**Hand-over after the visit to the rental firm, quilting machine**

The customer hires out sewing plant to small bedding workshops. They want a computer-controlled single-needle quilting gantry machine that sews free patterns on bed quilts. Operators change often and nobody spares the machine. It works two shifts in a room full of lint, and moves to another workshop about once a year.

- **Work:** two standard bed sizes, 2.0 × 2.2 m and 2.4 × 2.2 m, up to 40 mm thick and 7.5 kg. Stitching to within 150 mm of every edge.
- **Sewing:** lockstitch at 2,500 stitches a minute, stitches up to 6 mm long. It must cut its own threads between figures.
- **Site:** floor space 4.0 m wide by 3.5 m deep. Many workshops are upstairs, so no more than 1,250 kg. Supply is 220 V single phase, 1.5 kW, and shop air at 6 bar.
- **Moving:** it must come apart to go through a double door 1.8 m wide and 2.0 m high.
- **Abuse:** it will be driven into the ends of its travel at full speed. People walk along both sides and lean on what they find: allow 300 N on any rail and 150 N on the screen.
- **Safety:** electrical equipment to IEC 60204-1. Start, emergency stop and pattern screen must be in reach of someone standing at the front. Nothing may drop when power or air fails.
- **Volume and price:** 200 a year. They will pay about 15,000 euros, which leaves us a factory cost of 9,000.

We have the usual machinery-builder's shop: welding, sheet metal, machining, grinding, painting and assembly. Outside firms supply castings, forgings, mouldings, heat treatment, circuit boards and catalogue parts, so no process is ruled out from the start.

The designer's answer:

**What the quilt and the floor ask for**

The largest quilt is 2.4 m wide and 2.2 m long. With 150 mm left at each edge, the needle needs at least 2.1 by 1.9 m. I give it 2,200 by 2,400 mm, so that the quilt need not lie exactly in the middle. At 2,500 stitches of 6 mm the needle moves over the cloth at 250 mm/s, so both axes are laid out for 400.

**What moves: the quilt or the bridge**

A fixed gantry with the quilt frame sliding under it is simpler to wire. But 2.2 m of quilt plus 1.9 m of travel takes 4.1 m of floor, and we have 3.5. So the quilt stands still and the bridge travels.

A lockstitch needs a hook under the cloth. An arm reaching over from one side would be more than 2 m long and would nod at every stitch. I close the bridge instead: one beam above the quilt for the head, one below for the hook, both 200 × 100 × 5 mm tube. The 24 kg of head and carriage bend the upper beam by 0.03 mm at mid-span (FL³/48EI, with I = 14.8 million mm⁴).

**Keeping needle and hook together**

One motor could turn both through long shafts. A 20 mm shaft over 2.3 m starts to whirl near 460 rpm, and the needle alone needs 2,500. So needle and hook each have a servo, kept in phase by the controller. A small belt doubles the hook's speed, so each motor turns once a stitch and its index pulse marks one angle.

Along the beams, head and hook each hang on a toothed belt. Both belts run on equal pulleys on one upright shaft. The hook's carriage plate has slots for its belt clamp's screws, so that it can be centred under the needle.

**Driving 320 kg without racking it**

Ball screws or racks would work, but they need grease in a room full of lint and cost more per metre. Two 40 mm steel-cord belts pull the bridge, one at each side. The gearbox sits in the middle of the 25 mm cross shaft, so both halves twist alike.

I limit corners to 2.5 m/s². Bridge, head and hook unit, about 320 kg by estimate, then need 800 N. The 750 W gear motor gives 700 N continuously and 2,100 N at peak. A pulley turn is 192 mm, so 400 mm/s is 125 rpm at a gearbox good for 300. Across the bridge, 33 kg needs 83 N against 370.

From full speed the bridge stops in 32 mm (0.4²/(2 × 2.5)). The limit switch's dog therefore covers the last 70 mm. Behind it stand polyurethane buffers on bolted stops, for the day the controller is off.

**A head that lifts over the clips**

The head needs only two heights, so an air cylinder serves and a servo screw would be wasted. Bore 32 at 6 bar lifts with 415 N. Even head and carriage together weigh only 235 N. With the needle up, the 80 mm lift carries the foot 6 mm over the shut clips, and 93 mm above the needle plate.

A 20 mm crank gives the needle its 40 mm stroke. The needle bar is a tube: 66 g, where a solid one would weigh 102. With about 0.1 kg going up and down, inertia swings the shaft torque by 1.4 N m (½mr²ω²), within the motor's 2.4. An eccentric of 3 mm and rock arms of 15 and 24 mm hop the foot 9.6 mm at each stitch (2 × 3 × 24/15). The foot is a polished cup, which slides over the loft in every direction.

A rotary solenoid swings a notched knife under the needle plate. Its 0.4 N m gives 8.5 N at the notch, 47 mm out.

**A frame for two widths**

The side bars bolt through slots in the rests. The end bars telescope, and the front one steps along a row of holes. At 2.4 m the side bars stand at the slots' outer ends.

**Steel that goes through a door**

A base welded in one piece would be far over 2.0 m whichever way it stood. So two welded side frames take four cross members on bolted end plates. The bridge comes off whole: with the thread mast removed it is about 3.1 m long and 0.5 by 1.1 m in section.

Cast side frames and uprights would need patterns and add mass. At 200 a year and 9,000 euros, sawn tube and laser-cut plate are the right choice. The uprights are folded from 5 mm plate, open outward for the screws, with doors over them. Welding warps tube, so the rail pads are ground after welding and straightening. Slots in the right foot let the bridge settle to the rails' gauge.

The head housing is milled from an aluminium block. A casting would still need every bore and face machined. Both bearing seats are one bore, so they line up.

**Bought parts and wiring**

Rails, belts, pulleys, bearings, motors, hook, clips, screen and switchgear come from catalogues. The cabinet is bolted to the left side of the base. Cables to the bridge run through one chain along that side, one behind each beam and a small one over the head. The thickest cable in them, 8 mm, asks for a 60 mm bend at 7.5 diameters; the chains give 100 and 63.

The stop button opens a safety relay, which cuts the servo supply and dumps the air. A pilot check valve then holds the head up. It sits in the lift valve, so a burst hose beyond it would still drop the head; it must move to the cylinder's lower port. Red rails at 760 mm hold people back at both sides, though not their arms, and a red rail over the bridge shows where it is.

**Putting it up, and getting at it**

The base is bolted and levelled first. Rails, cross shaft and the bridge's two endless belts come next, as the belts must go on before the outer pillow blocks. Uprights and beams follow; once the bridge is square, its dowel holes are reamed through both pieces. Head and hook unit are built on the bench. The remaining chains, cloth frame, cabinet and guards come last. In service, the four travel belts tighten with one bolt each, and two wick cups on the head's top oil the linkage.

**Check against the brief**

- **Quilts and edges:** met. At 2.4 m the needle reaches within 105 mm of the worst edge. The row of holes for the front bar is interrupted at the clips, so lengths come in bands; 2.2 m falls inside one. There is room for 40 mm of loft under the raised foot, but in sewing the foot rises only to 13 mm over the plate; how it clips and feeds is to be tested.
- **Speed and stitch:** met in drive speed, with 400 mm/s against 250. Stitch quality is to be tested.
- **Thread cutting:** provided; the cut is to be tested.
- **Floor:** met by the machine itself, 3.56 by 3.12 m over cabinet lid and side bars. With light curtains round it, this stays open until their distance is known.
- **Mass:** estimated at 1,000 to 1,100 kg, to be weighed.
- **Supply:** 220 V and 6 bar are met. All four motors at rated force give about 1.2 kW at their shafts at sewing speed, and the 24 V supply can add 156 W, which leaves little for losses; the input is to be measured against 1.5 kW, and the drives' torque limits lowered if it is over.
- **Door:** met, at 0.5 by 1.1 m against 1.8 by 2.0. Each move means drawing cables out of the cabinet, lifting the bridge's 320 kg in one piece, and setting it up again. Each upright has a welded eye for that, and either can take the full weight: standing 5.5 mm off the middle of the upright's inner wall, it bends the cap under it to 58 MPa (3,140 N × 5.5 mm over 300 mm³). The eyes want a straight pull from a spreader bar. They stand a little behind the centre of mass, so the bridge hangs a few degrees out of level; the first lift is to be tested.
- **End impacts:** 26 J at full speed (½ × 320 × 0.4²), shared by two buffers, with the motor's 2,100 N still pushing; buffer stroke and stop screws are to be worked out, then tested.
- **Leaning:** met by calculation for guards, top rail and screen, against the steel's 235 MPa. The left guard rail sees 61 MPa, posts and arms 52, and the guard bolts about 4 kN each. Pushed at its top edge beside a leg, the top rail's 4 mm foot plate sees 107 MPa (300 N × 95 mm over 267 mm³), and 123 across its bolt holes, the thinnest margin of these. At 3 mm it would see 190 MPa (300 N × 95 mm over 150 mm³), too much where people lean. The screen's stand stays under 100 MPa, even with the push at the screen's edge. For the cloth frame's bars and rests it isn't shown; they have to be worked out, the legs' bolted tabs first.
- **Safety:** start, stop, reset and screen are in reach where the pedestal stands now, with the stop button at 683 mm and the reset button at 722. On the cabinet the reset button would sit too low. IEC 60204-1 is missed at the isolator's handle, which sits there, 145 mm above the floor where the standard asks for 600. It must move up to the pedestal in a box of its own; the box's place, and the mains lead's way to it ahead of the cabinet, have to be worked out. The rest of it is to be tested, and so is the head staying up when power or air fails, once the check valve sits on the cylinder.
- **Two shifts:** life is to be tested. The hop rod's journal, sliding at 3.4 m/s, is the first place to look.
- **Cost:** not costed. Belts, tube, folded plate and the air lift serve it.

The weak spots come from my own choices. Only belts tie head to hook, so corners must stay slow. The controller alone keeps a lowered head off the clips; that stays open until switches on lift and travel, wired apart from it, stop the axes first. The front and rear stay open for loading, and over the side rails an arm reaches the uprights, so the bridge can crush someone. All four sides need light curtains that stop every axis, and the pedestal must move outside them, so that nobody works its buttons from within. The left guard rail, bolted to it in front, then needs a post there. The curtains' distance must be worked out from a measured stop, and may take more floor than we have. The curtains, the pedestal's new place with the guard rail's post, the raised isolator, the check valve on the cylinder and the switches on lift and travel are not in the model below yet, and all five hold up its release. Lint on live parts can burn, so filter mats cover the cabinet's air slots, and the cooling is to be tested with them. Split plugs, cut to the cables, close the cabinet's cable holes against fingers.

design.py (build123d, millimetres) builds the pieces and their assembly, and ends with product, the parts list, where each made piece names the folder of its shop programs. Its other words: bodies: what moves as one, the first standing still; joins: how the copies of a body hold; joints: a tree, each at 0 in the pose drawn; stops: copies that meet at the end of a range; loops: pins that close a linkage; couples: gears, screws, belts and cables; followers: pushed along until they touch; springs: their two ends; cables: drawn only; order: each copy with the way it comes from, and how far; show: about six seconds of the product at work; carries: the load of its use; yearly: how many are made in a year; spec: the ratings, loads, sizes and flows of such a product; drives: what moves each axis; tools: tool points with their payload; tolerances: datums, sizes and fits that matter, by piece. Part 1 of 6:

FILE: design.py
"""Single-needle quilting machine: a sewing head and a rotary hook travel on a closed bridge over a clipped quilt."""

import math

from build123d import *


# ---- Base: x from its centre line, y from its front face, z from the floor
BASE_L, BASE_IN = 3000, 2720
SIDE_W, SIDE_WALL, SIDE_R, SIDE_TOP, CAP_T = 120, 8, 10, 430, 6
SIDE_X, SIDE_Z, INNER_X = (BASE_IN + SIDE_W) / 2, SIDE_TOP - SIDE_W / 2, BASE_IN / 2
OUTER_X, SIDE_UNDER = INNER_X + SIDE_W, SIDE_TOP - SIDE_W
CROSS, LOW_WALL, LOW_R, LOW_Z, HIGH_Z, END_T = 100, 5, 8, 45, 300, 8
CROSS_TOP, POST_D, SOLE_T = HIGH_Z + CROSS, 100, 15
END_TOP_BOLTS, END_REAR_BOLTS = [(25, 115), (75, 115)], [(118, 25), (118, 75)]
STRUT = (60, 100, 4)
REST, REST_WALL, REST_TOP, LEG_FOOT, TAB = 50, 2.5, 785, 330, (130, 70, 6)
TAB_Z, TAB_BOLT, SLOT_W = 370, 47, 9
LEFT_REST, RIGHT_REST = (-1350, -560), (0, 1300)
LEFT_SLOT, RIGHT_SLOT = (-1320, -1040), (50, 1230)  # their outer ends keep the clips' levers off the left upright and the X drive guard
FRONT_LEGS = (-990, -585, 25, 785)
REAR_LEGS, SLOT_NUT = (-850, 25, 850), 40
REST_Y = TAB[2] + REST / 2
GUARD, GUARD_X, GUARD_TOP, GUARD_ARM_Z = (30, 50, 2), 1620, 760, 345
GUARD_POSTS, GUARD_FRONT, GUARD_REAR, FLANGE, FLANGE_BOLT = (480, 2480), 60, 2750, (110, 40, 10), 42
DUCT_Y, DUCT_Z, DUCT_SCREWS = (150, 2850), 332, (250, 1080, 1920, 2750)
DUCT_SLOT = 8  # the slots in its back let the duct grow past its screws
FRONT_SADDLES, REAR_SADDLES, SADDLE_Z = (-1150, -600, 0, 600, 1150), (250, 700, 1150), 352
CABLE_RESTS, CABLE_REST_Z, CABLE_REST_BOLTS = (1400, 1850), 203, [(-10, 115), (10, 115)]
BASE_EARTH_AT, BRIDGE_EARTH_AT, LID_EARTH_AT = (250, 110), (50, 150), (100, -250)

# ---- Cloth frame
BAR, BAR_WALL, BAR_X, STRIP, STRIP_Y = 40, 2, (-1285, 1035), (50, 6), (110, 2810)
STRIP_X = (BAR_X[0] + (BAR + STRIP[0]) / 2, BAR_X[1] - (BAR + STRIP[0]) / 2)
FRAME_X, BAR_Z = sum(STRIP_X) / 2, REST_TOP + BAR / 2
CLIP_Z = BAR_Z + STRIP[1] / 2
END_BAR, END_BAR_Y, END_LUG, LUG_BOLT = (50, 20, 2), (160, 2760), (100, 4), 13
END_BAR_L = STRIP_X[1] - STRIP_X[0] - STRIP[0] - 4
# The end bars are telescopic, for quilts 1,850 to 2,400 wide; the front one steps back along the strips for lengths down to 1,500
END_BAR_MOUTH, SLIDE, SLIDE_PAD, SLIDE_SCREW, LUG_STEPS = 730, (40, 10, 760), (30, 44, 6), 11, 43
SLIDE_TOP, SLIDE_PAD_X = END_BAR[2] + SLIDE[1] - END_BAR[1], END_BAR_MOUTH - SLIDE_PAD[0] / 2 - 3
SIDE_CLIPS = [305 + 312 * k for k in range(8)]
END_CLIPS = [326 * k for k in range(-3, 4)]
CLIP_SCREW, JAW_IN, JAW_Z, JAW_GAP = 30, 30, -6, 7
TUBE_CLIPS, SLIDE_CLIP = END_CLIPS[:-1], END_CLIPS[-1]
PLATE_Z, QUILT_T, QUILT_SLOPE = 778, 14, 200

# ---- Axes: the needle as it stands, and each axis's travel from there
NEEDLE_X, NEEDLE_Y, THROAT = -970, 2230, 160
Y_RANGE, X_RANGE, LIFT, SHAFT_OVER_PLATE = (-1995, 405), (-180, 2020), 80, 212
SHAFT_Z = PLATE_Z + SHAFT_OVER_PLATE + LIFT

# Profile rails to the HGR/HGH-CA series: rail width, height, screw, grip; block width, length, height, hole pitch across and along, thread depth
RAILS = {25: (23, 22, 6, 13, 48, 84, 40, 35, 35, 8), 20: (20, 17.5, 5, 9, 44, 78, 30, 32, 36, 6), 15: (15, 15, 4, 9.5, 34, 62, 28, 26, 26, 5)}
RAIL_PITCH, BUFFER_STUD, PAD_STOCK, CARRIAGE_X = 60, 10, 0.5, (11, 255)
# End stops: width, length, height, screw, its distance from the middle; their buffers: diameter, length, stud, height over the seat
Y_STOP, X_STOP, Y_BUFFER, X_BUFFER, Z_BUFFER = (30, 25, 32, 6, 8.5), (25, 25, 49, 5, 7.5), (25, 20, 6, 22), (16, 15, 4, 37.5), (16, 15, 6)
# The buffers meet strikers under the bridge's feet and the edges of the carriage plates; the rails run on by a buffer's length
Y_STRIKERS, Y_STRIKER = (2300, 2452), (30, 38, 15)
Y_HITS, X_HITS = [y + travel for y, travel in zip(Y_STRIKERS, Y_RANGE)], [NEEDLE_X + x + travel for x, travel in zip(CARRIAGE_X, X_RANGE)]
Y_RAIL_X, Y_PAD, Y_BLOCKS, Y_HOLES = 1445, (30, 10), (2245, 2500), 46
Y_ENDS = (Y_BLOCKS[0] - RAILS[25][5] / 2 + Y_RANGE[0] - Y_BUFFER[1], Y_BLOCKS[1] + RAILS[25][5] / 2 + Y_RANGE[1] + Y_BUFFER[1])
Y_DOG_X, Y_SENSOR_Y, X_SENSOR_X, GAUGE_SHIFT = 1395, 2380, 235, 6
X_PAD, X_BLOCKS, X_RAIL_Z, X_HOLES = (25, 8, 2526), (52, 214), 72, 41
X_ENDS = (X_HITS[0] - X_BUFFER[1], X_HITS[1] + X_BUFFER[1])
# A dog is under its switch for the last 70 of the travel, twice the way in which the bridge stops from full speed
DOG, DOG_LEAD, DOG_SCREW = (80, 16, 8), 70, 25
Y_DOGS, X_DOGS = ([at + end + s * (DOG_LEAD - DOG[0] / 2) for end, s in zip(travel, (1, -1))] for at, travel in ((Y_SENSOR_Y, Y_RANGE), (NEEDLE_X + X_SENSOR_X, X_RANGE)))
Z_RAILS, Z_BLOCKS, Z_HOLES, Z_STOP = (90, 170), (10, 95), 4, (120, 20, 20)
Z_SPARE, DEPTH_SCREW_OUT, Z_STRIKER, Z_STRIKER_BOLTS = 4, 10, (20, 25), (15, 85)
Z_ENDS = (Z_BLOCKS[0] - RAILS[15][5] / 2 - LIFT - Z_SPARE, Z_BLOCKS[1] + RAILS[15][5] / 2 + Z_SPARE)

# ---- Belt drives: HTD 8M pulleys of 24 teeth on both travel axes
TEETH, BELT_PITCH, PULLEY_D, PULLEY_RIM, BELT_T, HUB = 24, 8, 59.8, 66, 2.6, (42, 14)
BELT_BACK, MM_PER_DEGREE = PULLEY_D / 2 + BELT_T, TEETH * BELT_PITCH / 360
Y_BELT_X, Y_BELT_W, Y_BELT_TEETH, Y_SHAFT_Y, X_BELT_W, X_BELT_TEETH = 1095, 40, 737, BASE_L - CROSS / 2, 25, 669
Y_IDLER_Y = Y_SHAFT_Y - (Y_BELT_TEETH - TEETH) * BELT_PITCH / 2
# Pillow blocks UCP205 and UCP204: bore, centre height, length, bolt pitch, foot
Y_PILLOW, X_PILLOW = (25, 36.5, 140, 105, 15), (20, 33.3, 127, 95, 14)
Y_PILLOW_X, PILLOW_PAD_T, Y_GEAR_X, GEAR_PAD_T = (1020, 1235), 15, 0, 10  # a bearing on either side of each pulley
Y_SHAFT_Z, Y_SHAFT_ENDS, Y_KEYS = CROSS_TOP + PILLOW_PAD_T + Y_PILLOW[1], (1, 1250), (26, Y_BELT_X)
# Right-angle gearboxes: cube, centre height, bolt pitch, grip; keys to DIN 6885: width, height, length, depth in the shaft
Y_GEAR, X_GEAR = (90, Y_SHAFT_Z - CROSS_TOP - GEAR_PAD_T, 70, 72), (66, X_PILLOW[1], 50, 52)
Y_KEY, X_KEY = (8, 7, 32, 4), (6, 6, 22, 3.5)
X_BELT_Z, X_PILLOW_Z, X_SEAT_T = (735, 960), 61.5, 15
X_MID_Z, X_SHAFT_X, X_SHAFT_L = sum(X_BELT_Z) / 2, INNER_X - X_SEAT_T - X_PILLOW[1], 256
X_IDLER_X = X_SHAFT_X - (X_BELT_TEETH - TEETH) * BELT_PITCH / 2
FORK_BACK, FORK_WEB, FORK_CHEEK, FORK_W, FORK_NOSE = 62, 20, 12.5, 36, 16
TENSIONER, CHEEK_T, TENSIONER_BOLTS = (80, 95, 78, 8), 4, [(x, y) for x in (-28, 28) for y in (40, 75)]
Y_CLAMP_BOLTS, X_CLAMP_BOLTS = [(x, y) for x in (-30, 30) for y in (-20, 20)], [(x, z) for x in (-16, 16) for z in (-20, 20)]
Y_CLAMP, X_CLAMP, CLAMP_PLATE_T, X_CLAMP_X, GROOVE = (80, 66), (54, 50), 12, 130, (5, 3.6)
CLAMP_SHIFT, MILLED_SLOT = BELT_PITCH, 6  # slots of one pitch square the bridge, and centre the hook under the needle
NIP_GUARD_X, NIP_GUARD, NIP_GUARD_BOLTS = 1130, (88, 93), [(18, -25), (18, 25)]

# ---- Bridge
BEAM, BEAM_WALL, BEAM_R, BEAM_END_T, BEAM_Z = (100, 200), 5, 8, 12, (600, 1095)
BEAM_FACE = NEEDLE_Y + THROAT
BEAM_Y, BEAM_BOLTS = BEAM_FACE + BEAM[0] / 2, [(y, z) for y in (-28, 28) for z in (-75, 75)]
UPRIGHT_W, UPRIGHT_Y, UPRIGHT_T, UPRIGHT_LIP, UPRIGHT_TOP = 140, (2280, 2580), 5, 35, 1210
FOOT_Z, FOOT_T, FOOT_NOSE, FOOT_NOSE_W = SIDE_TOP + Y_PAD[1] + RAILS[25][6], 12, 2195, 70
UPRIGHT_Z = FOOT_Z + FOOT_T
UPRIGHT_D, UPRIGHT_H = UPRIGHT_Y[1] - UPRIGHT_Y[0], UPRIGHT_TOP - CAP_T - UPRIGHT_Z
DOOR_T, DOOR_SCREWS = 2, [(y, z) for y in (24, UPRIGHT_D - 24) for z in (35, 356, 677)]
GROMMET_D, DOOR_HOLE, TRAY_HOLE_Z = 50, (190, 125), 15
SHOE_T, SHOE_H, SHOE_SCREW = 1.5, 150, 22
TOP_RAIL, TOP_RAIL_Z, TOP_LEG, TOP_SLOPE, TOP_PLATE_T = (50, 60, 2), 1305, (100, 150, 3), 27, 4
TOP_BOLTS = [(-30, 175), (30, 175)]
LIFTING_EYE, LIFTING_EYE_AT = (50, 52, 10, 18), (3, 180)  # width, height, thickness, hole; its place from the upright's inner and front faces
X_GUARD, X_GUARD_SCREWS = (88, 270), [(-88, -60), (-88, 60)]
CHAIN_ROOM = 6  # round the lower X chain, where its bend runs into that guard
BEAM_DOWELS = [(0, -45), (0, 45)]  # reamed through upright and end plate once the bridge is square

# Cable chains: width, height, bend radius, link pitch, lengths of the lower and the upper run as they stand. The 8 mm servo cable asks for R60.
Y_CHAIN, X_CHAIN, Z_CHAIN = (60, 35, 100, 56, 521, 1051), (50, 22, 63, 30, 115, 1063), (50, 20, 63, 25, 64, 259)
Y_CHAIN_AT, X_CHAIN_AT, Z_CHAIN_AT = (-1542, 1800, 316), (140, 2525), (43, 173, 320)
Z_POST_T, Z_POST_Z, Z_POST_SCREW_Z = 3, (182, 243), 194
CHAIN_END_T, CHAIN_END_BOLT, CHAIN_FOOT_BOLT = 5, 22, -18
Y_TRAY_Y, Y_TRAY_SCREWS, TRAY_T, TRAY_BOLT_Z = (550, 1950), (600, 1030, 1470, 1900), 2, 26
X_TRAY_Z, X_TRAY_X, X_TRAY_L, X_TRAY_SCREWS = (599, 1048), 670, 1338, (-580, 0, 580)  # two lengths behind each beam
X_TRAY_W, X_TRAY_LIP, BELT_COVER_X, BELT_COVER_TOP, BELT_COVER_SCREWS = 82, 30, 623, 774, [(x, 20) for x in (-500, 0, 500)]
CHAIN_BOX = (77, 230, 120)
TOW_ARM, TOW_BOLTS = (50, 205, 40, 4), [(-15, 24), (15, 24)]
TOW_X = X_CHAIN_AT[0] + X_CHAIN[4] - X_CHAIN[5] + CHAIN_END_BOLT - NEEDLE_X
TOW_Z = [z + 2 * X_CHAIN[2] + X_CHAIN[1] + CHAIN_END_T for z in X_TRAY_Z]

# ---- Carriages: x and y from the needle; z from the needle shaft (head) or from the needle plate's top (hook)
CARRIAGE_T, HEAD_PLATE_Z, HOOK_PLATE_Z = 15, (-138, 215), (-273, -16)
CARRIAGE_BACK = THROAT - X_PAD[1] - RAILS[20][6]
CARRIAGE_Y = CARRIAGE_BACK - CARRIAGE_T
LIFT_T, LIFT_X, LIFT_Z = 12, (55, 205), (-80, 130)
LIFT_BACK = CARRIAGE_Y - RAILS[15][6]
HEAD_BACK = LIFT_BACK - LIFT_T
CYLINDER_AT, CYLINDER_L, CYLINDER_PLATE, CYLINDER_BOLTS = (112, 45), 188, (70, 12), (-20, 20)
CYLINDER_NOSE, ROD_PITCH, STROKE = (24, 22), 1.25, 100  # nose M24 x 2 and rod M10 x 1.25 of a 32 mm round cylinder
COVER_Y, COVER_Z, COVER_T, COVER_SCREWS = 13, (90, 217), 1.5, (140, 200)
VALVE_AT, VALVE_BOLT, WINDOW = (240, 160), 25, (43, 156, 38, 38)
JUNCTION, JUNCTION_AT, JUNCTION_BOLT = (60, 20, 16), (180, 200), 25

# ---- Sewing head
HEAD_X, HEAD_FRONT, HEAD_TOP, HEAD_UNDER, NOSE = (-25, 125), -42, 85, -80, (52, -105)
CHAMBER_Y, CHAMBER_Z = 55, (-85, 73)
HEAD_BOLTS = [(x, z) for x in (72, 96) for z in (-42, 54)]
DOWEL_D, HEAD_DOWELS = 6, [(114, -62), (114, 60)]
FACE_T, FACE_BOLTS = 20, [(-22, 79), (61, 30), (-22, -95)]
FRONT_T, FRONT_X, FRONT_BOLTS, TAKE_UP_SLOT = 6, 65, [(-12, 79), (58.5, 70), (58.5, -70), (40, -95)], (7, -29, 68)
TENSION_AT, LAMP_BOLTS, EYELET_AT, EYELET_REACH = (40, -25), [(-15, -72), (25, -72)], (0, -96), 30
TENSION_BASE, NOSE_EYELET_AT, TAKE_UP_GUARD, TAKE_UP_GUARD_SCREWS = 17, (-12, -6), (14, 40, -38, 82), (-46, -54)
THREAD_NOTCH = (5, 6, 34)  # in the take-up guard's lower strap: depth, and its ends from the front plate
MAIN_D, MAIN_BEARINGS, MAIN_END, LANTERN_L = 15, (55, 112), 165, 85
SERVO_750, SERVO_400 = (80, 70, 90, 19, 35, 155, 10), (60, 50, 70, 14, 30, 110, 8)  # flange, pilot, bolt circle, shaft, its length, body, flange thickness
COUPLING = (40, 50)
THROW, CRANK_R, CRANK_X, CRANK_PIN_D, ROD_L, ROD_X = 20, 36, (24.5, 34.5), 8, 55, (8, 16)
CUP, CUP_SEAT, CUP_EYE, WRIST_BUSH = (12, 8), 11.97, 18, 8  # HK0808 needle bearings, in the R6 bore that light alloy asks for
LEVER_L, LINK_L, LINK_PIVOT, LEVER_TIP, LEVER_T, LEVER_X, LINK_X, PIN_D, EYE_D = 36, 40, (30, 32), (-72, 40), 5, 16.25, 11, 6, 4
HOP, ECCENTRIC_D, ECCENTRIC_X, HOP_ROD_L, HOP_ROD_T = 3, 26, (34.5, 43, 51.5), 71, 8
BAR_D, FOOT_BAR_Y, ROCK_ARMS, ROCK_T, ROCK_X, WRIST_D, BUSH = 8, 20, (24, 15), 7, (13, 44.8), 6, (12, 20)
SLIDE_BLOCK, END_PLAY, ROCK_PIN_BORE = (12, 10, 5), 0.15, WRIST_D + 0.03  # the block on the front rock crank's pin: length, height, thickness
ROCK_Y, SLIDE_BLOCK_X = FOOT_BAR_Y + ROCK_ARMS[0], ROCK_X[0] - END_PLAY - SLIDE_BLOCK[2]
ROCK_Z = HOP - math.sqrt(HOP_ROD_L**2 - (ROCK_Y - ROCK_ARMS[1]) ** 2)
NEEDLE_BAR_Z, NEEDLE_L, NEEDLE_IN, FOOT_BAR_Z, TOE_Z, FOOT_SCREWS = (-142, 120), 44.5, 10.5, (-180, 92), -199, (-172, -160)
BAR_BORE, HOLDER_Z, HOLDER_SPIGOT, HOLDER_EYE, NEEDLE_SEAT = 4.7, -156, (5, 12), -5.4, 2.05
FOOT_CUP = (34, 12, 1.5, 11)  # diameter, height, wall and the radius of its side
FOOT_BLOCK_H, FOOT_COLLAR_H, FORK_Y, GUIDE_PIN_Z, FOOT_SPRING = 16, 8, 20, -100, (1.3, 11.2)
FOOT_SPRING_COILS, FOOT_SPRING_FREE, FOOT_HOLE, FOOT_RANGE = 30, 175, 5, (-11, 1)
LEAD_IN, FLAT_W, FLAT_DEPTH, OIL_HOLES = 0.5, 8, 0.8, [(14, 0), (39, 0)]
PLAY, TIGHT, SNUG = 0.04, 0.03, 0.02  # on the diameter of a shaft that runs, of a pin that is pressed in, and of the seat of a bearing or dowel
LINK_STUD_D = 10.04  # tighter than the other pins, as its aluminium seat of 10 grows when the head is warm
MAIN_SEAT, HOOK_SEAT = 32.02, 26.01  # H7 seats of the 6002 and 6000 bearings; the outer ring next to the crank is bonded, and the others slide
MAIN_DISC, HOOK_DISC, DISC_T, DISC_SQUEEZE = (31.7, 20.4, 1.1), (25.7, 14.3, 0.9), 0.4, 0.3  # ball-bearing disc springs: outside, bore, free height
MAST_AT, MAST_D, MAST_L, GUIDE_REACH, SPOOL_Z, SPOOL_T, GUIDE_T, CONE_AT, CONE = (172, -22), 14, 625, 30, 102, 12, 8, (-67, -30), (55, 120)

# ---- Hook unit
HOOK_Z, HOOK_D, HOOK_SHAFT_D, HOOK_X, HOOK_Y, HOOK_UNDER, HOOK_BEARINGS = -28, 42, 10, (32, 100), -30, -62, (35, 91.4)
PLATE_T, PLATE_X, PLATE_Y, PLATE_BOLTS = 3, (-42, 82), (-35, 70), [(-34, 56), (62, -22), (62, 56)]
PLATE_BEVEL, HOOK_DOWELS, HOOK_SHAFT_HOLE = (2, 30), [(40, -41), (92, -41)], 14
SHELF_X, SHELF_Y, SHELF_Z, SHELF_R = -42, 26, (-23, -13), 11
HOOK_BOLTS, HOOK_MOTOR_BOLTS = [(x, z) for x in (45, 85) for z in (-52, -30)], [(y, HOOK_Z + z) for y in (-22, 22) for z in (-16, 16)]
HOOK_MOTOR_Z, HOOK_MOTOR_T, HOOK_PULLEYS, HOOK_BELT_W, HOOK_PULLEY_X = -117, 10, ((32, 49.8), (16, 24.3)), 15, 121
HOOK_GUARD_SCREW_Z, HOOK_BELT_SHIFT = -60, 3
LOOP_ANGLE, POINT_LEAD = 205, 9  # the needle shaft's angle from the top at which the hook's point takes the loop; the point's lead on the cup's underside
KNIFE_AT, KNIFE_T, KNIFE_Z, KNIFE_REST, KNIFE_SWING = (-2, 47), 1.5, -5.8, -12, 25
NOTCH, PRONG, PRONG_RAMP, HORN, HORN_ANGLE = (2.5, -47), (8, -50), (0.4, 10), (36, 41), 28
FIXED_X, FIXED_Y, FIXED_T, FIXED_BEVEL = (5, 19, 31.8), (-6, 12), 0.4, 25
FIXED_KNIFE_BOLTS, KNIFE_CLAMP_T, FINGER_BOLTS, SOLENOID_SIZE, SOLENOID_BOLT = [(22.5, 0), (28.5, 0)], 1, [(-22, 32), (-22, 40)], (48, 27), 16

# ---- Pedestal, screen and cabinet
PEDESTAL, PEDESTAL_AT, PEDESTAL_Z, ARM_Z = (80, 4), (-1640, 70), (305, 850), 352
PEDESTAL_BOLTS = [(45, 408), (95, 408), (128, 335), (128, 370)]
BUTTON_PLATE, BUTTON_Z, BUTTON_PITCH = (70, 165, 2), 722, 78
BUTTON_SCREWS = [(x, z) for x in (-27, 27) for z in (-74, 74)]
SCREEN, SCREEN_AT, SCREEN_TILT, STAND_BOLT = (280, 180, 40), (-1665, 30, 1012), 40, 27
STAND_TUBE, STAND_PLATE, SCREEN_INLET = (35, 2), (125, 125, 4), (25, 16)
VESA = [(x, y) for x in (-50, 50) for y in (-50, 50)]  # VESA 100
CABINET, CABINET_Y, CABINET_Z, CABINET_T, CABINET_LIP = (415, 586, 213), 630, 15, 2, 25
CABINET_BOLTS = [(y, z) for y in (-230, 230) for z in (75, 120)]
LID_X, LID_L, LID_H, LID_SCREWS = (-240, 215), 622, 16, [(x, y) for x in (-194, 194) for y in (-255, 255)]
FRONT_HOLE, BACK_HOLE, GLAND_AT, FAN_AT, FAN_BOLT, ISOLATOR_AT = (-70, 42), (130, 170), (165, 70), (-95, 110), 35.75, (-230, 130)
REGULATOR_AT, PLUG_D, CORD_L, CAP_HOLE = (30, 110), 37, 600, 20
DUMP_AT, DUMP_DEPTH = (92, 110), 39
FRONT_FILTER, BACK_FILTER, FILTER_T, FRONT_FILTER_AT = (76, 104), (76, 60), 8, (-118, 123)
# Units on the cabinet's floor: length, width, height, and where they stand
UNITS = {
    "Servo drive": (170, 55, 150, [(-80, y) for y in (30, 95, 160, 225)]),
    "Mains filter": (90, 50, 40, [(110, 235)]),
    "Circuit breaker": (80, 36, 70, [(110, 175)]),
    "Contactor": (80, 45, 85, [(110, 120)]),
    "Safety relay": (100, 23, 110, [(110, 70)]),
    "Power supply": (160, 97, 30, [(85, -48)]),
    "Terminal strip": (120, 40, 45, [(105, -140)]),
}
BOARD, BOARD_AT, BOARD_HOLES, STANDOFF_L = (160, 130, 1.6), (-95, -125), [(x, y) for x in (-75, 75) for y in (-60, 60)], 12
PLUGS = {"drive 1": (-54, 57), "drive 2": (-30, 57), "drive 3": (-6, 57), "drive 4": (18, 57), "panel": (50, 57),
         "24 V": (-62, -55), "fan": (-47, -55), "relay": (-34, -55), "start": (-20, -55), "Y switch": (-5, -55), "trimmer": (52, -55), "head": (22, -55)}

CLEAR = {3: 3.4, 4: 4.5, 5: 5.5, 6: 6.6, 8: 9, 10: 11}
CAP_HEAD = {3: 5.5, 4: 7, 5: 8.5, 6: 10, 8: 13, 10: 16}
COUNTERBORE = {3: 6.5, 4: 8, 5: 10, 6: 11, 8: 15}
WASHER = {5: (5.3, 1), 6: (6.4, 1.6), 8: (8.4, 1.6), 10: (10.5, 2)}  # ISO 7089: bore, thickness
CLINCH_HOLE, TAPPING_HOLE = 5.4, 3.3  # for M4 self-clinching nuts and 4.2 tapping screws
ACROSS_FLATS, NUT_H = {3: 5.5, 4: 7, 5: 8, 6: 10, 8: 13, 10: 16, 16: 24}, {5: 4.7, 6: 5.2}
X, Y, Z = Vector(1, 0, 0), Vector(0, 1, 0), Vector(0, 0, 1)


# ---- Features. A sketch for the axis "x" is drawn in y and z, for "y" in x and z, for "z" in x and y.
def prism(axis, sketch, start, end, mode=Mode.ADD):
    """Extrudes a sketch along an axis from start to end."""
    plane, way = {"x": (Plane.YZ, X), "y": (Plane.XZ, Y), "z": (Plane.XY, Z)}[axis]
    extrude(Pos(way * start) * (plane * sketch), abs(end - start), dir=way * math.copysign(1, end - start), mode=mode)


def block(x0, x1, y0, y1, z0, z1, mode=Mode.ADD):
    with Locations(((x0 + x1) / 2, (y0 + y1) / 2, (z0 + z1) / 2)):
        Box(abs(x1 - x0), abs(y1 - y0), abs(z1 - z0), mode=mode)


def pocket(*sides):
    block(*sides, mode=Mode.SUBTRACT)


def bosses(axis, points, d, start, end, mode=Mode.ADD):
    with BuildSketch() as circles:
        with Locations(*points):
            Circle(d / 2)
    prism(axis, circles.sketch, start, end, mode)


def holes(axis, points, d, start, end):
    bosses(axis, points, d, start, end, Mode.SUBTRACT)


def counterbores(axis, points, m, face, seat, end):
    """Holes for cap screws M m whose heads sink from face to seat."""
    holes(axis, points, CLEAR[m], seat, end)
    holes(axis, points, COUNTERBORE[m], face, seat)


def lead_ins(axis, points, d, face, inward):
    """Chamfers the mouths of bores in a face; inward is 1 if they run up the axis from there, or -1."""
    way = {"x": X, "y": Y, "z": Z}[axis]
    for u, v in points:
        with Locations(Plane({"x": (face, u, v), "y": (u, face, v), "z": (u, v, face)}[axis], z_dir=way * inward)):
            Cone(d / 2 + LEAD_IN, d / 2, LEAD_IN, align=(Align.CENTER, Align.CENTER, Align.MIN), mode=Mode.SUBTRACT)


def countersinks(points, m, top):
    """Holes down from a top face for countersunk screws M m."""
    with Locations(*[(*p, top) for p in points]):
        CounterSinkHole(CLEAR[m] / 2, 1.13 * m, counter_sink_angle=90)


def turned(profile, about=Axis.Z, mode=Mode.ADD):
    """Revolves a profile of (radius, length) points about the z or the x axis."""
    with BuildSketch(Plane.XZ) as half:
        Polygon(*[p if about == Axis.Z else p[::-1] for p in profile], align=None)
    revolve(half.sketch, about, mode=mode)


def stepped(start, *steps, bore=0, edge=0.3):
    """The profile of a shaft from start through (diameter, end) steps, chamfered at both ends."""
    points, at = [], start
    for d, end in steps:
        points, at = points + [(d / 2, at), (d / 2, end)], end
    (r0, _), (r1, _) = points[0], points[-1]
    return [(bore / 2, start), (r0 - edge, start), (r0, start + edge), *points[1:-1], (r1, at - edge), (r1 - edge, at), (bore / 2, at)]


def rectangle(u0, u1, v0, v1, r=0):
    with BuildSketch() as face:
        with Locations(((u0 + u1) / 2, (v0 + v1) / 2)):
            RectangleRounded(abs(u1 - u0), abs(v1 - v0), r) if r else Rectangle(abs(u1 - u0), abs(v1 - v0))
    return face.sketch


def centred(w, h, r=0):
    return rectangle(-w / 2, w / 2, -h / 2, h / 2, r)


def outline(points, r=0):
    with BuildSketch() as face:
        Polygon(*points, align=None)
        if r:
            fillet(face.vertices(), r)
    return face.sketch


def slots(points, length, w, angle=0):
    with BuildSketch() as face:
        with Locations(*points):
            SlotCenterToCenter(length, w, rotation=angle)
    return face.sketch


def tube(w, h, wall, r=0):
    """The section of a rectangular tube."""
    r = r or 1.6 * wall
    with BuildSketch() as section:
        RectangleRounded(w, h, r)
        RectangleRounded(w - 2 * wall, h - 2 * wall, r - wall, mode=Mode.SUBTRACT)
    return section.sketch


def hull(a, da, b, db):
    """Two circles and the web between their tangents."""
    a, b = Vector(a), Vector(b)
    lean = math.degrees(math.acos((da - db) / 2 / (b - a).length))
    out = [(b - a).normalized().rotate(Axis.Z, s * lean) for s in (1, -1)]
    with BuildSketch() as face:
        with BuildLine():
            Line(a + out[0] * da / 2, b + out[0] * db / 2)
            ThreePointArc(b + out[0] * db / 2, b + (b - a).normalized() * db / 2, b + out[1] * db / 2)
            Line(b + out[1] * db / 2, a + out[1] * da / 2)
            ThreePointArc(a + out[1] * da / 2, a - (b - a).normalized() * da / 2, a + out[0] * da / 2)
        make_face()
    return face.sketch


def folded(corners, t, r=0):
    """The section of a sheet that lies to the left of a line through corners, bent to an inside radius r."""
    r, near = r or t, [Vector(p) for p in corners]
    left = [(b - a).normalized().rotate(Axis.Z, 90) for a, b in zip(near, near[1:])]
    far = [p + (a + b) * (t / (1 + a.dot(b))) for p, a, b in zip(near, [left[0], *left], [*left, left[-1]])]
    with BuildSketch() as section:
        Polygon(*[(p.X, p.Y) for p in near + far[::-1]], align=None)
        for k in range(1, len(near) - 1):
            radii = (r + t, r) if left[k - 1].cross(left[k]).Z > 0 else (r, r + t)
            for corner, radius in zip((near[k], far[k]), radii):
                fillet(section.vertices().sort_by_distance(corner)[0], radius)
    return section.sketch


def flange(start, end, out, down, t, height):
    """Folds a flange down from the edge start to end of a sheet's outer face."""
    plane, edge = Plane(origin=start, x_dir=out, z_dir=out.cross(down)), Vector(end) - Vector(start)
    extrude(plane * folded([(-t, 0), (2 * t, 0), (2 * t, height)], t), edge.length, dir=edge.normalized())


def grid(du, dv, u=0, v=0):
    return [(u + a * du / 2, v + b * dv / 2) for a in (-1, 1) for b in (-1, 1)]


def ring_of(count, r, first=0):
    return [(r * math.cos(a), r * math.sin(a)) for a in (math.radians(first + 360 * k / count) for k in range(count))]


def rail_holes(ends, count):
    return [sum(ends) / 2 + RAIL_PITCH * (k - (count - 1) / 2) for k in range(count)]


def stop_bolts(ends, stop, buffer):
    """The screws of a rail's two end stops, along and across it."""
    return [(end + s * (buffer[1] + stop[1] / 2), side * stop[4]) for end, s in zip(ends, (-1, 1)) for side in (-1, 1)]


def motor_bolts(servo, u=0, v=0):
    return grid(servo[2] / math.sqrt(2), servo[2] / math.sqrt(2), u, v)


def both_ends(points):
    """Holes at the front of the base, and their twins at the rear."""
    return points + [(BASE_L - y, z) for y, z in points]


# ---- Base. A side frame's tubes are drawn on its centre line; hand is -1 on the left and 1 on the right.
def side_beam(hand):
    inner, outer = (-hand * SIDE_W / 2, -hand * (SIDE_W / 2 - SIDE_WALL)), (hand * SIDE_W / 2, hand * (SIDE_W / 2 - SIDE_WALL))
    posts, aside, top = GUARD_POSTS if hand > 0 else GUARD_POSTS[1:], hand * (Y_DOG_X - SIDE_X), (SIDE_W / 2, SIDE_W / 2 - SIDE_WALL)
    with BuildPart() as part:
        prism("y", tube(SIDE_W, SIDE_W, SIDE_WALL, SIDE_R), CAP_T, BASE_L - CAP_T)
        holes("x", both_ends([(y, HIGH_Z + z - SIDE_Z) for y, z in END_TOP_BOLTS + END_REAR_BOLTS]), 8, *inner)
        holes("x", [(y + s * FLANGE_BOLT, GUARD_ARM_Z - SIDE_Z) for y in posts for s in (-1, 1)], 8, *outer)
        holes("z", [(aside + x, y) for y, x in stop_bolts(Y_HITS, Y_STOP, Y_BUFFER)], 6, *top)
        if hand < 0:
            holes("x", [(y, z - SIDE_Z) for y, z in PEDESTAL_BOLTS], 8, *outer)
            holes("x", [(y, Y_CHAIN_AT[2] + TRAY_BOLT_Z - SIDE_Z) for y in Y_TRAY_SCREWS], 5, *outer)
            holes("z", [(aside, y + s * DOG_SCREW) for y in Y_DOGS for s in (-1, 1)], 5, *top)
        else:
            holes("x", [(y, DUCT_Z - SIDE_Z) for y in DUCT_SCREWS], 5, *inner)
    return part.part


def make_left_side_beam():
    return side_beam(-1)


def make_right_side_beam():
    return side_beam(1)


def sill(hand):
    with BuildPart() as part:
        prism("y", tube(SIDE_W, CROSS, SIDE_WALL, SIDE_R), POST_D, BASE_L - POST_D)
        holes("x", both_ends([(y, z - CROSS / 2) for y, z in END_REAR_BOLTS]), 8, -hand * SIDE_W / 2, 0)
        if hand < 0:
            holes("x", [(CABINET_Y + y, z - LOW_Z - CROSS / 2) for y, z in CABINET_BOLTS], 8, -SIDE_W / 2, 0)
            holes("x", [(y, z - LOW_Z - CROSS / 2) for y, z in [BASE_EARTH_AT] + [(at + y, z) for at in CABLE_RESTS for y, z in CABLE_REST_BOLTS]], 5, -SIDE_W / 2, 0)
        holes("z", [(0, BASE_L / 4)], 9, -CROSS / 2, 0)  # vent
    return part.part


def make_left_sill():
    return sill(-1)


def make_right_sill():
    return sill(1)


def make_post():
    with BuildPart() as part:
        prism("z", tube(SIDE_W, POST_D, SIDE_WALL, SIDE_R), 0, SIDE_UNDER - LOW_Z)
        holes("x", [(y - POST_D / 2, z) for y, z in END_TOP_BOLTS], 8, 0, SIDE_W / 2)
    return part.part


def make_strut():
    with BuildPart() as part:
        prism("z", tube(*STRUT), 0, SIDE_UNDER - LOW_Z - CROSS)
        holes("y", [(0, 30)], 5.5, 0, STRUT[1] / 2)  # vent
    return part.part


def make_side_cap():
    with BuildPart() as part:
        prism("z", centred(SIDE_W, SIDE_W, SIDE_R), 0, CAP_T)
    return part.part


def make_sole_plate():
    with BuildPart() as part:
        prism("z", centred(SIDE_W, POST_D, SIDE_R), 0, SOLE_T)
        holes("z", [(0, 0)], 16, 0, SOLE_T)
    return part.part


def make_y_rail_pad():
    """Its top is ground after the frame is welded and straightened, and stays bare under the rail."""
    with BuildPart() as part:
        prism("y", centred(*Y_PAD), CAP_T, BASE_L - CAP_T)
        holes("z", [(0, y) for y in rail_holes(Y_ENDS, Y_HOLES)], 6, -Y_PAD[1] / 2, Y_PAD[1] / 2)
    return part.part


def cross_tube(wall=SIDE_WALL, r=SIDE_R):
    prism("x", tube(CROSS, CROSS, wall, r), END_T - INNER_X, INNER_X - END_T)


def tab_holes(legs):
    return [(x + s * TAB_BOLT, TAB_Z - HIGH_Z - CROSS / 2) for x in legs for s in (-1, 1)]


def make_lower_cross_member():
    with BuildPart() as part:
        cross_tube(LOW_WALL, LOW_R)
        holes("z", [(0, 0)], 9, -CROSS / 2, 0)  # vent
    return part.part


def make_front_cross_member():
    with BuildPart() as part:
        cross_tube()
        holes("y", tab_holes(FRONT_LEGS), 8, -CROSS / 2, 0)
        holes("z", [(s * Y_BELT_X + x, y - CROSS / 2) for s in (-1, 1) for x, y in TENSIONER_BOLTS], 8, 0, CROSS / 2)
        holes("y", [(x, SADDLE_Z - HIGH_Z - CROSS / 2) for x in FRONT_SADDLES], 5, 0, CROSS / 2)
    return part.part


def make_rear_cross_member():
    with BuildPart() as part:
        cross_tube()
        holes("y", tab_holes(REAR_LEGS), 8, 0, CROSS / 2)
        holes("y", [(x, SADDLE_Z - HIGH_Z - CROSS / 2) for x in REAR_SADDLES], 5, -CROSS / 2, 0)
        holes("z", [(s * (NIP_GUARD_X + x), y) for s in (-1, 1) for x, y in NIP_GUARD_BOLTS], 5, 0, CROSS / 2)
    return part.part


def make_cross_end_plate():
    with BuildPart() as part:
        prism("z", outline([(0, 0), (134, 0), (134, CROSS), (CROSS + 4, 130), (0, 130)], 4), 0, END_T)
        holes("z", END_TOP_BOLTS + END_REAR_BOLTS, CLEAR[8], 0, END_T)
    return part.part


def make_pillow_pad():
    with BuildPart() as part:
        prism("z", centred(50, Y_PILLOW[2], 5), 0, PILLOW_PAD_T)
        holes("z", [(0, s * Y_PILLOW[3] / 2) for s in (-1, 1)], 10, 0, PILLOW_PAD_T)
    return part.part


def make_gearbox_pad():
    with BuildPart() as part:
        prism("z", centred(Y_GEAR[0] + 20, Y_GEAR[0], 5), 0, GEAR_PAD_T)
        holes("z", grid(Y_GEAR[2], Y_GEAR[2]), 6, 0, GEAR_PAD_T)
    return part.part


def rest_bar(ends, run):
    """A rest's top tube, slotted so that the frame's side bars can be set to the quilt's width."""
    with BuildPart() as part:
        prism("x", tube(REST, REST, REST_WALL), *ends)
        prism("z", slots([(sum(run) / 2, 0)], run[1] - run[0], SLOT_W), 0, REST / 2, Mode.SUBTRACT)
    return part.part


def make_left_rest_bar():
    return rest_bar(LEFT_REST, LEFT_SLOT)


def make_right_rest_bar():
    return rest_bar(RIGHT_REST, RIGHT_SLOT)


def make_rear_rest_bar():
    """Joins a left and a right slotted bar into the one rear rest."""
    with BuildPart() as part:
        prism("x", tube(REST, REST, REST_WALL), LEFT_REST[1], RIGHT_REST[0])
    return part.part


def make_rest_leg():
    with BuildPart() as part:
        prism("z", tube(REST, REST, REST_WALL), 0, REST_TOP - REST - LEG_FOOT)
    return part.part


def make_rest_tab():
    with BuildPart() as part:
        prism("z", centred(TAB[0], TAB[1], 4), 0, TAB[2])
        prism("z", slots([(-TAB_BOLT, 0), (TAB_BOLT, 0)], 16, CLEAR[8], 90), 0, TAB[2], Mode.SUBTRACT)
    return part.part


def guard_rail(front):
    with BuildPart() as part:
        prism("y", tube(*GUARD), 0, GUARD_REAR - front)
    return part.part


def make_left_guard_rail():
    return guard_rail(PEDESTAL_AT[1] + PEDESTAL[0] / 2 + FLANGE[2])


def make_right_guard_rail():
    return guard_rail(GUARD_FRONT)


def make_guard_post():
    with BuildPart() as part:
        prism("z", tube(*GUARD), 0, GUARD_TOP - GUARD[1] - GUARD_ARM_Z - GUARD[0] / 2)
        holes("y", [(0, 20)], 5.5, 0, GUARD[1] / 2)  # vent
    return part.part


def make_guard_arm():
    with BuildPart() as part:
        prism("x", tube(GUARD[1], GUARD[0], GUARD[2]), 0, GUARD_X + GUARD[0] / 2 - OUTER_X - FLANGE[2])
    return part.part


def make_guard_flange():
    with BuildPart() as part:
        prism("z", centred(FLANGE[0], FLANGE[1], 4), 0, FLANGE[2])
        holes("z", [(-FLANGE_BOLT, 0), (FLANGE_BOLT, 0)], CLEAR[8], 0, FLANGE[2])
    return part.part


def make_y_chain_tray():
    """Drawn from the side beam's outer face, with the floor's top at z = 0."""
    chain_x = Y_CHAIN_AT[0] + OUTER_X
    with BuildPart() as part:
        prism("y", folded([(chain_x - 45, 28), (chain_x - 45, -TRAY_T), (0, -TRAY_T), (0, 40)], TRAY_T), *Y_TRAY_Y)
        holes("x", [(y, TRAY_BOLT_Z) for y in Y_TRAY_SCREWS], CLEAR[5], -TRAY_T, 0)
        holes("z", [(chain_x + s * Y_CHAIN[0] / 4, Y_CHAIN_AT[1] - CHAIN_FOOT_BOLT) for s in (-1, 1)], CLINCH_HOLE, -TRAY_T, 0)
    return part.part


def make_cable_rest():
    """Carries the bundle under the chain's tray; drawn from the sill's outer face."""
    with BuildPart() as part:
        prism("y", folded([(0, 100), (0, CABLE_REST_Z), (-90, CABLE_REST_Z), (-90, CABLE_REST_Z + 25)], TRAY_T), -20, 20)
        holes("x", CABLE_REST_BOLTS, CLEAR[5], -TRAY_T, 0)
    return part.part


def make_cable_saddle():
    """Drawn about its screw, with its back on y = 0."""
    with BuildPart() as part:
        prism("x", folded([(0, 7), (0, -8), (10.5, -8), (10.5, -31), (0, -31)], 2, 1), -6, 6)
        holes("y", [(0, 0)], CLEAR[5], 0, 2)
    return part.part


# ---- Cloth frame
def make_side_bar():
    bolts = [(0, -REST_Y), (0, BASE_L + REST_Y)]
    with BuildPart() as part:
        prism("y", tube(BAR, BAR, BAR_WALL), -2 * REST_Y, BASE_L + 2 * REST_Y)
        holes("z", bolts, CLEAR[8], -BAR / 2, 0)
        holes("z", bolts, 18, 0, BAR / 2)
    return part.part


def make_clip_strip():
    """Any two neighbours in its row of holes take the front end bar's lug."""
    row = [END_BAR_Y[0] + LUG_BOLT * (2 * k - 1) for k in range(LUG_STEPS)]
    row = [y for y in row if all(abs(y - clip) > CLIP_SCREW + 20 for clip in SIDE_CLIPS)]
    with BuildPart() as part:
        prism("y", centred(*STRIP), *STRIP_Y)
        holes("z", [(0, y + s * CLIP_SCREW) for y in SIDE_CLIPS for s in (-1, 1)], 4, -STRIP[1], STRIP[1])
        holes("z", [(0, y) for y in row] + [(0, END_BAR_Y[1] + s * LUG_BOLT) for s in (-1, 1)], 6, -STRIP[1], STRIP[1])
    return part.part


SLIDE_SCREWS = [(0, -SLIDE_SCREW), (0, SLIDE_SCREW)]


def make_end_bar():
    with BuildPart() as part:
        prism("x", tube(*END_BAR), -END_BAR_L / 2, END_BAR_MOUTH)
        holes("z", [(x + s * CLIP_SCREW, 0) for x in TUBE_CLIPS for s in (-1, 1)], TAPPING_HOLE, 0, END_BAR[1] / 2)
        holes("z", [(SLIDE_PAD_X, y) for _, y in SLIDE_SCREWS], CLEAR[6], 0, END_BAR[1] / 2)
    return part.part


def make_end_bar_pad():
    """Carries the two screws that press the slide onto the tube's floor."""
    with BuildPart() as part:
        prism("z", centred(*SLIDE_PAD[:2], 4), 0, SLIDE_PAD[2])
        holes("z", SLIDE_SCREWS, 6, 0, SLIDE_PAD[2])
    return part.part


def make_end_bar_slide():
    """Drawn with its top on z = 0; the last clip can be moved along its holes."""
    w, t, length = SLIDE
    with BuildPart() as part:
        block(END_BAR_L / 2 - length, END_BAR_L / 2, -w / 2, w / 2, -t, 0)
        holes("z", [(SLIDE_CLIP + CLIP_SCREW * (1 - 2 * k), 0) for k in range(5)], 4, -t, 0)
    return part.part


def make_slide_riser():
    with BuildPart() as part:
        prism("z", rectangle(-50, 0, 2 - SLIDE[0] / 2, SLIDE[0] / 2 - 2, 4), 0, -SLIDE_TOP)
    return part.part


def make_clip_spacer():
    with BuildPart() as part:
        prism("z", centred(2 * CLIP_SCREW + 14, SLIDE[0], 4), 0, -SLIDE_TOP)
        holes("z", [(-CLIP_SCREW, 0), (CLIP_SCREW, 0)], CLEAR[4], 0, -SLIDE_TOP)
    return part.part


def make_end_bar_lug():
    with BuildPart() as part:
        prism("z", rectangle(-20, END_LUG[0] - 20, -22, 22, 4), 0, END_LUG[1])
        prism("z", slots([(0, -LUG_BOLT), (0, LUG_BOLT)], 12, CLEAR[6]), 0, END_LUG[1], Mode.SUBTRACT)
    return part.part


def make_slot_nut():
    """A cube that nearly fills the rest's tube, so that it can neither turn nor drop out of its bolt's reach."""
    with BuildPart() as part:
        prism("z", centred(SLOT_NUT, SLOT_NUT), 0, SLOT_NUT)
        holes("z", [(0, 0)], 8, 0, SLOT_NUT)
    return part.part


def make_clip_base():
    """The fixed half of a spring clip; its jaw points along x."""
    with BuildPart() as part:
        prism("z", centred(44, 2 * CLIP_SCREW + 14, 4), 0, 3)
        prism("y", outline([(20, 0), (25.5, 0), (25.5, JAW_Z - 3), (52, JAW_Z - 3), (52, JAW_Z), (28.5, JAW_Z), (28.5, 3), (20, 3)]), -22, 22)
        for s in (-1, 1):
            prism("y", hull((0, 3), 6, (0, 22), 14), s * 14, s * 18)
            prism("y", outline([(-16, 3), (16, 3), (5, 22), (-5, 22)]), s * 14, s * 18)
        bosses("y", [(0, 22)], 10, -14, 14)
        bosses("y", [(0, 22)], 4, -23, 23)
        holes("z", [(0, -CLIP_SCREW), (0, CLIP_SCREW)], CLEAR[4], 0, 3)
    return part.part


def make_clip_lever():
    lip = JAW_Z + JAW_GAP
    with BuildPart() as part:
        prism("y", outline([(52, lip), (52, 17), (0, 37), (-45, 56), (-66, 57), (-66, 53), (-46, 52), (-2, 33), (44, 15), (44, lip)], 1.5), -22, 22)
        for s in (-1, 1):
            prism("y", outline([(46, 15), (46, 8), (-6, 14), (-12, 39), (-1, 34)]), s * 18.3, s * 22)
        holes("y", [(0, 22)], 4, -22, 22)
    return part.part


def make_quilt():
    """The work: a padded field that sags to the needle plate, with its hem pinched in the clips and rolled up between them."""
    w, h = STRIP_X[1] - STRIP_X[0] - 2 * JAW_IN, END_BAR_Y[1] - END_BAR_Y[0] - 2 * JAW_IN
    hem, middle = CLIP_Z + JAW_Z - PLATE_Z - 1, sum(END_BAR_Y) / 2
    with BuildPart() as part:
        prism("z", centred(w, h, 20), hem, hem + JAW_GAP + 4)
        for low, high, mode in ((0, hem, Mode.ADD), (QUILT_T, hem + JAW_GAP + 4, Mode.SUBTRACT)):
            loft([Pos(0, 0, z) * centred(w - 2 * inset, h - 2 * inset, 40) for z, inset in ((low, 35 + QUILT_SLOPE), (high, 35))], ruled=True, mode=mode)
        for axis, clips, length, width in (("x", END_CLIPS, w, h), ("y", [y - middle for y in SIDE_CLIPS], h, w)):
            stops = [-length / 2 + 20, *clips, length / 2 - 20]
            for a, b in zip(stops, stops[1:]):
                prism(axis, slots([(s * (width / 2 - 24), hem + 13) for s in (-1, 1)], 20, 24), a + 28, b - 28)
    return part.part


# ---- Belt drives
def drive_shaft(d, ends, keys, key):
    with BuildPart() as part:
        bosses("x", [(0, 0)], d, *ends)
        prism("z", slots([(x, 0) for x in keys], key[2] - key[0], key[0]), d / 2 - key[3], d / 2, Mode.SUBTRACT)
    return part.part


def make_cross_shaft():
    """One of the two halves that meet in the gearbox's hollow shaft."""
    return drive_shaft(Y_PILLOW[0], Y_SHAFT_ENDS, Y_KEYS, Y_KEY)


def make_upright_shaft():
    return drive_shaft(X_PILLOW[0], (-X_SHAFT_L / 2, X_SHAFT_L / 2), [z - X_MID_Z for z in (X_BELT_Z[0], X_MID_Z, X_BELT_Z[1])], X_KEY)


def parallel_key(d, key):
    with BuildPart() as part:
        prism("z", slots([(0, 0)], key[2] - key[0], key[0]), d / 2 - key[3], d / 2 - key[3] + key[1])
    return part.part


def make_y_key():
    return parallel_key(Y_PILLOW[0], Y_KEY)


def make_x_key():
    return parallel_key(X_PILLOW[0], X_KEY)


def keyed_bore(d, key):
    holes("x", [(0, 0)], d, -100, 100)
    pocket(-100, 100, -key[0] / 2, key[0] / 2, 0, d / 2 - key[3] + key[1] + 0.3)


def toothed_wheel(teeth, d, groove, belt_w, rim):
    """A flanged timing pulley about x."""
    half = belt_w / 2 + 1
    bosses("x", [(0, 0)], d, -half, half)
    holes("x", ring_of(teeth, d / 2 - groove / 8), groove, -half, half)
    for s in (-1, 1):
        bosses("x", [(0, 0)], rim, s * half, s * (half + 2))


def drive_pulley(belt_w, d, key):
    with BuildPart() as part:
        toothed_wheel(TEETH, PULLEY_D, 5, belt_w, PULLEY_RIM)
        bosses("x", [(0, 0)], HUB[0], belt_w / 2 + 3, belt_w / 2 + 3 + HUB[1])
        keyed_bore(d, key)
        holes("y", [(belt_w / 2 + 3 + HUB[1] / 2, 0)], 6, 0, HUB[0])
    return part.part


def make_y_pulley():
    return drive_pulley(Y_BELT_W, Y_PILLOW[0], Y_KEY)


def make_x_pulley():
    return drive_pulley(X_BELT_W, X_PILLOW[0], X_KEY)


def idler_wheel(belt_w):
    with BuildPart() as part:
        toothed_wheel(TEETH, PULLEY_D, 5, belt_w, PULLEY_RIM)
        holes("x", [(0, 0)], 18.1, -belt_w, belt_w)
        holes("x", [(0, 0)], 30.1, -belt_w / 2, belt_w / 2)
    return part.part

def idler_hub(belt_w):
    with BuildPart() as part:
        turned(stepped(-belt_w / 2 - 5, (18, 0.05 - belt_w / 2), (30, belt_w / 2 - 0.05), (18, belt_w / 2 + 5), bore=10.1), Axis.X)
    return part.part


def make_y_idler():
    return idler_wheel(Y_BELT_W)


def make_y_idler_hub():
    return idler_hub(Y_BELT_W)


def make_x_idler():
    return idler_wheel(X_BELT_W)


def make_x_idler_hub():
    return idler_hub(X_BELT_W)


def idler_fork(belt_w):
    """The axle lies along x; the tension bolt pulls toward -y."""
    gap, out = belt_w / 2 + 5, belt_w / 2 + 5 + FORK_CHEEK
    with BuildPart() as part:
        prism("z", rectangle(-out, out, -FORK_BACK, FORK_NOSE, 2), -FORK_W / 2, FORK_W / 2)
        prism("z", rectangle(-gap, gap, FORK_WEB - FORK_BACK, 2 * FORK_NOSE, 7.5), -FORK_W / 2, FORK_W / 2, Mode.SUBTRACT)
        holes("x", [(0, 0)], 10.2, gap, out)
        holes("x", [(0, 0)], 10, -out, -gap)
        holes("y", [(0, 0)], 10, -FORK_BACK, FORK_WEB - FORK_BACK)
    return part.part


def make_y_idler_fork():
    return idler_fork(Y_BELT_W)


def make_x_idler_fork():
    return idler_fork(X_BELT_W)


def make_tensioner_bracket():
    w, length, h, t = TENSIONER
    with BuildPart() as part:
        prism("x", folded([(0, h), (0, 0), (length, 0)], t, 10), -w / 2, w / 2)
        holes("z", TENSIONER_BOLTS, CLEAR[8], 0, t)
        holes("y", [(0, Y_SHAFT_Z - CROSS_TOP)], CLEAR[10], 0, t)
    return part.part


def make_tensioner_cheek():
    _, length, h, t = TENSIONER
    with BuildPart() as part:
        prism("x", outline([(0, t), (t, 0), (length, 0), (length, t), (t + 4, h), (0, h)]), 0, CHEEK_T)
    return part.part


def belt(span, w, d0=PULLEY_D, d1=PULLEY_D, t=BELT_T):
    """The back of an endless toothed belt from a pulley at the origin to one along y; its teeth are left off."""
    with BuildPart() as part:
        prism("x", hull((0, 0), d0 + 2 * t, (span, 0), d1 + 2 * t), -w / 2, w / 2)
        prism("x", hull((0, 0), d0, (span, 0), d1), -w / 2, w / 2, Mode.SUBTRACT)
    return part.part


def make_y_belt():
    return belt(Y_SHAFT_Y - Y_IDLER_Y, Y_BELT_W)


def make_x_belt():
    return belt(X_SHAFT_X - X_IDLER_X, X_BELT_W)


def make_y_clamp_pad():
    t = BEAM_Z[0] - BEAM[1] / 2 - Y_SHAFT_Z - BELT_BACK
    with BuildPart() as part:
        prism("z", centred(Y_CLAMP[0], Y_CLAMP[1] + CLAMP_SHIFT), 0, t)
        holes("z", Y_CLAMP_BOLTS, 6, 0, t)
    return part.part


def clamp_grooves(size):
    count = size[1] // BELT_PITCH
    return [BELT_PITCH * (k - (count - 1) / 2) for k in range(count)]


def toothed_plate(size, belt_w):
    """Its two rails seat on metal at z = 0, and its grooves take the teeth of a belt that runs along y."""
    w = belt_w + 1
    prism("z", centred(*size, 4), -CLAMP_PLATE_T, 0)
    pocket(-w / 2, w / 2, -size[1], size[1], -BELT_T, 0)
    prism("z", slots([(0, y) for y in clamp_grooves(size)], w, GROOVE[0]), -BELT_T - GROOVE[1], 0, Mode.SUBTRACT)


def make_y_clamp_plate():
    with BuildPart() as part:
        toothed_plate(Y_CLAMP, Y_BELT_W)
        prism("z", slots(Y_CLAMP_BOLTS, CLAMP_SHIFT, CLEAR[6], 90), -CLAMP_PLATE_T, 0, Mode.SUBTRACT)
    return part.part


X_CLAMP_L = BEAM_Y - BELT_BACK - NEEDLE_Y - CARRIAGE_BACK


def make_x_clamp_block():
    with BuildPart() as part:
        prism("y", centred(X_CLAMP[1], X_CLAMP[1]), 0, X_CLAMP_L)
        holes("y", X_CLAMP_BOLTS, CLEAR[5], 0, X_CLAMP_L)
    return part.part


def make_x_clamp_plate():
    with BuildPart() as part:
        toothed_plate(X_CLAMP, X_BELT_W)
        holes("z", [(across, along) for along, across in X_CLAMP_BOLTS], 5, -CLAMP_PLATE_T, 0)
    return part.part


def make_nip_guard():
    """Straddles the shaft and covers a Y pulley, with a tab between the belt's runs; drawn from the foot of its outer face."""
    (length, h), t, middle, gap = NIP_GUARD, TRAY_T, Y_SHAFT_Z - CROSS_TOP, Y_PILLOW[0] + 4
    half = length / 2 - 2 * t
    with BuildPart() as part:
        block(-t, 0, -half, half, 2 * t, h - 2 * t)
        prism("x", slots([(0, 0)], 2 * middle, gap, 90), -t, 0, Mode.SUBTRACT)
        flange((0, t - half, h - 2 * t), (0, half - t, h - 2 * t), Z, -X, t, 80)
        for s in (-1, 1):
            flange((-t, s * (gap / 2 + t), 2 * t), (-t, s * (half - t), 2 * t), -Z, X, t, 30)
            flange((0, s * half, middle - 22), (0, s * half, middle + 22), Y * s, -X, t, 60)
        holes("z", NIP_GUARD_BOLTS, CLEAR[5], 0, t)
    return part.part


def pillow_housing(size):
    """Stands on z = 0, with its bore along x."""
    d, h, length, pitch, foot = size
    with BuildPart() as part:
        prism("z", centred(38, length, 8), 0, foot)
        prism("x", outline([(-h, 0), (h, 0), (h - 3, h), (3 - h, h)]), -10, 10)
        bosses("x", [(0, h)], 2 * h - 3, -10, 10)
        holes("x", [(0, h)], d + 13.1, -19, 19)
        holes("x", [(0, h)], d + 22.1, -6.05, 6.05)
        prism("z", slots([(0, -pitch / 2), (0, pitch / 2)], 5, 13, 90), 0, foot, Mode.SUBTRACT)
    return part.part


def pillow_insert(d):
    with BuildPart() as part:
        turned(stepped(-13, (d + 13, -6), (d + 22, 6), (d + 13, 20), bore=d), Axis.X)
        holes("z", [(15, 0)], 6, 0, d)
    return part.part


def make_y_pillow_block():
    return pillow_housing(Y_PILLOW)


def make_y_bearing_insert():
    return pillow_insert(Y_PILLOW[0])


def make_x_pillow_block():
    return pillow_housing(X_PILLOW)


def make_x_bearing_insert():
    return pillow_insert(X_PILLOW[0])


def servo_body(servo, face):
    """A servo's case from its flange at z = face downward, with its two plugs toward y."""
    w, _, _, _, _, length, t = servo
    prism("z", centred(w, w, 3), face, face - t)
    with BuildSketch() as stator:
        Rectangle(w, w)
        chamfer(stator.vertices(), 0.31 * w)
    prism("z", stator.sketch, face - t, face - length + 25)
    bosses("z", [(0, 0)], w - 4, face - length + 25, face - length)
    block(-9, 9, w / 2 - 8, w / 2 + 12, face - length + 30, face - length + 54)
    block(-9, 9, w / 2 - 8, w / 2 + 10, face - length + 3, face - length + 23)


def gear_motor(gear, servo, d):
    """A right-angle gearbox on z = 0 with its hollow shaft along x, and the servo toward -y."""
    cube, h, pitch, grip = gear
    with BuildPart() as motor:
        prism("z", centred(servo[0], servo[0], 6), 0, -30)
        servo_body(servo, -30)
    with BuildPart() as part:
        prism("z", centred(cube, cube, 5), 0, 2 * h)
        add(Plane(origin=(0, -cube / 2, h), x_dir=Z, z_dir=Y) * motor.part)
        holes("x", [(0, h)], d + 12.1, -cube, cube)
        holes("x", [(0, h)], d + 20.1, -15.05, 15.05)
        counterbores("z", grid(pitch, pitch), 6, 2 * h, grip, 0)
    return part.part


def hollow_shaft(cube, d, key):
    with BuildPart() as part:
        turned(stepped(-cube / 2 - 2, (d + 12, -15), (d + 20, 15), (d + 12, cube / 2 + 2)), Axis.X)
        keyed_bore(d, key)
    return part.part


def make_y_gear_motor():
    return gear_motor(Y_GEAR, SERVO_750, Y_PILLOW[0])


def make_y_gear_output():
    return hollow_shaft(Y_GEAR[0], Y_PILLOW[0], Y_KEY)


def make_x_gear_motor():
    return gear_motor(X_GEAR, SERVO_400, X_PILLOW[0])


def make_x_gear_output():
    return hollow_shaft(X_GEAR[0], X_PILLOW[0], X_KEY)
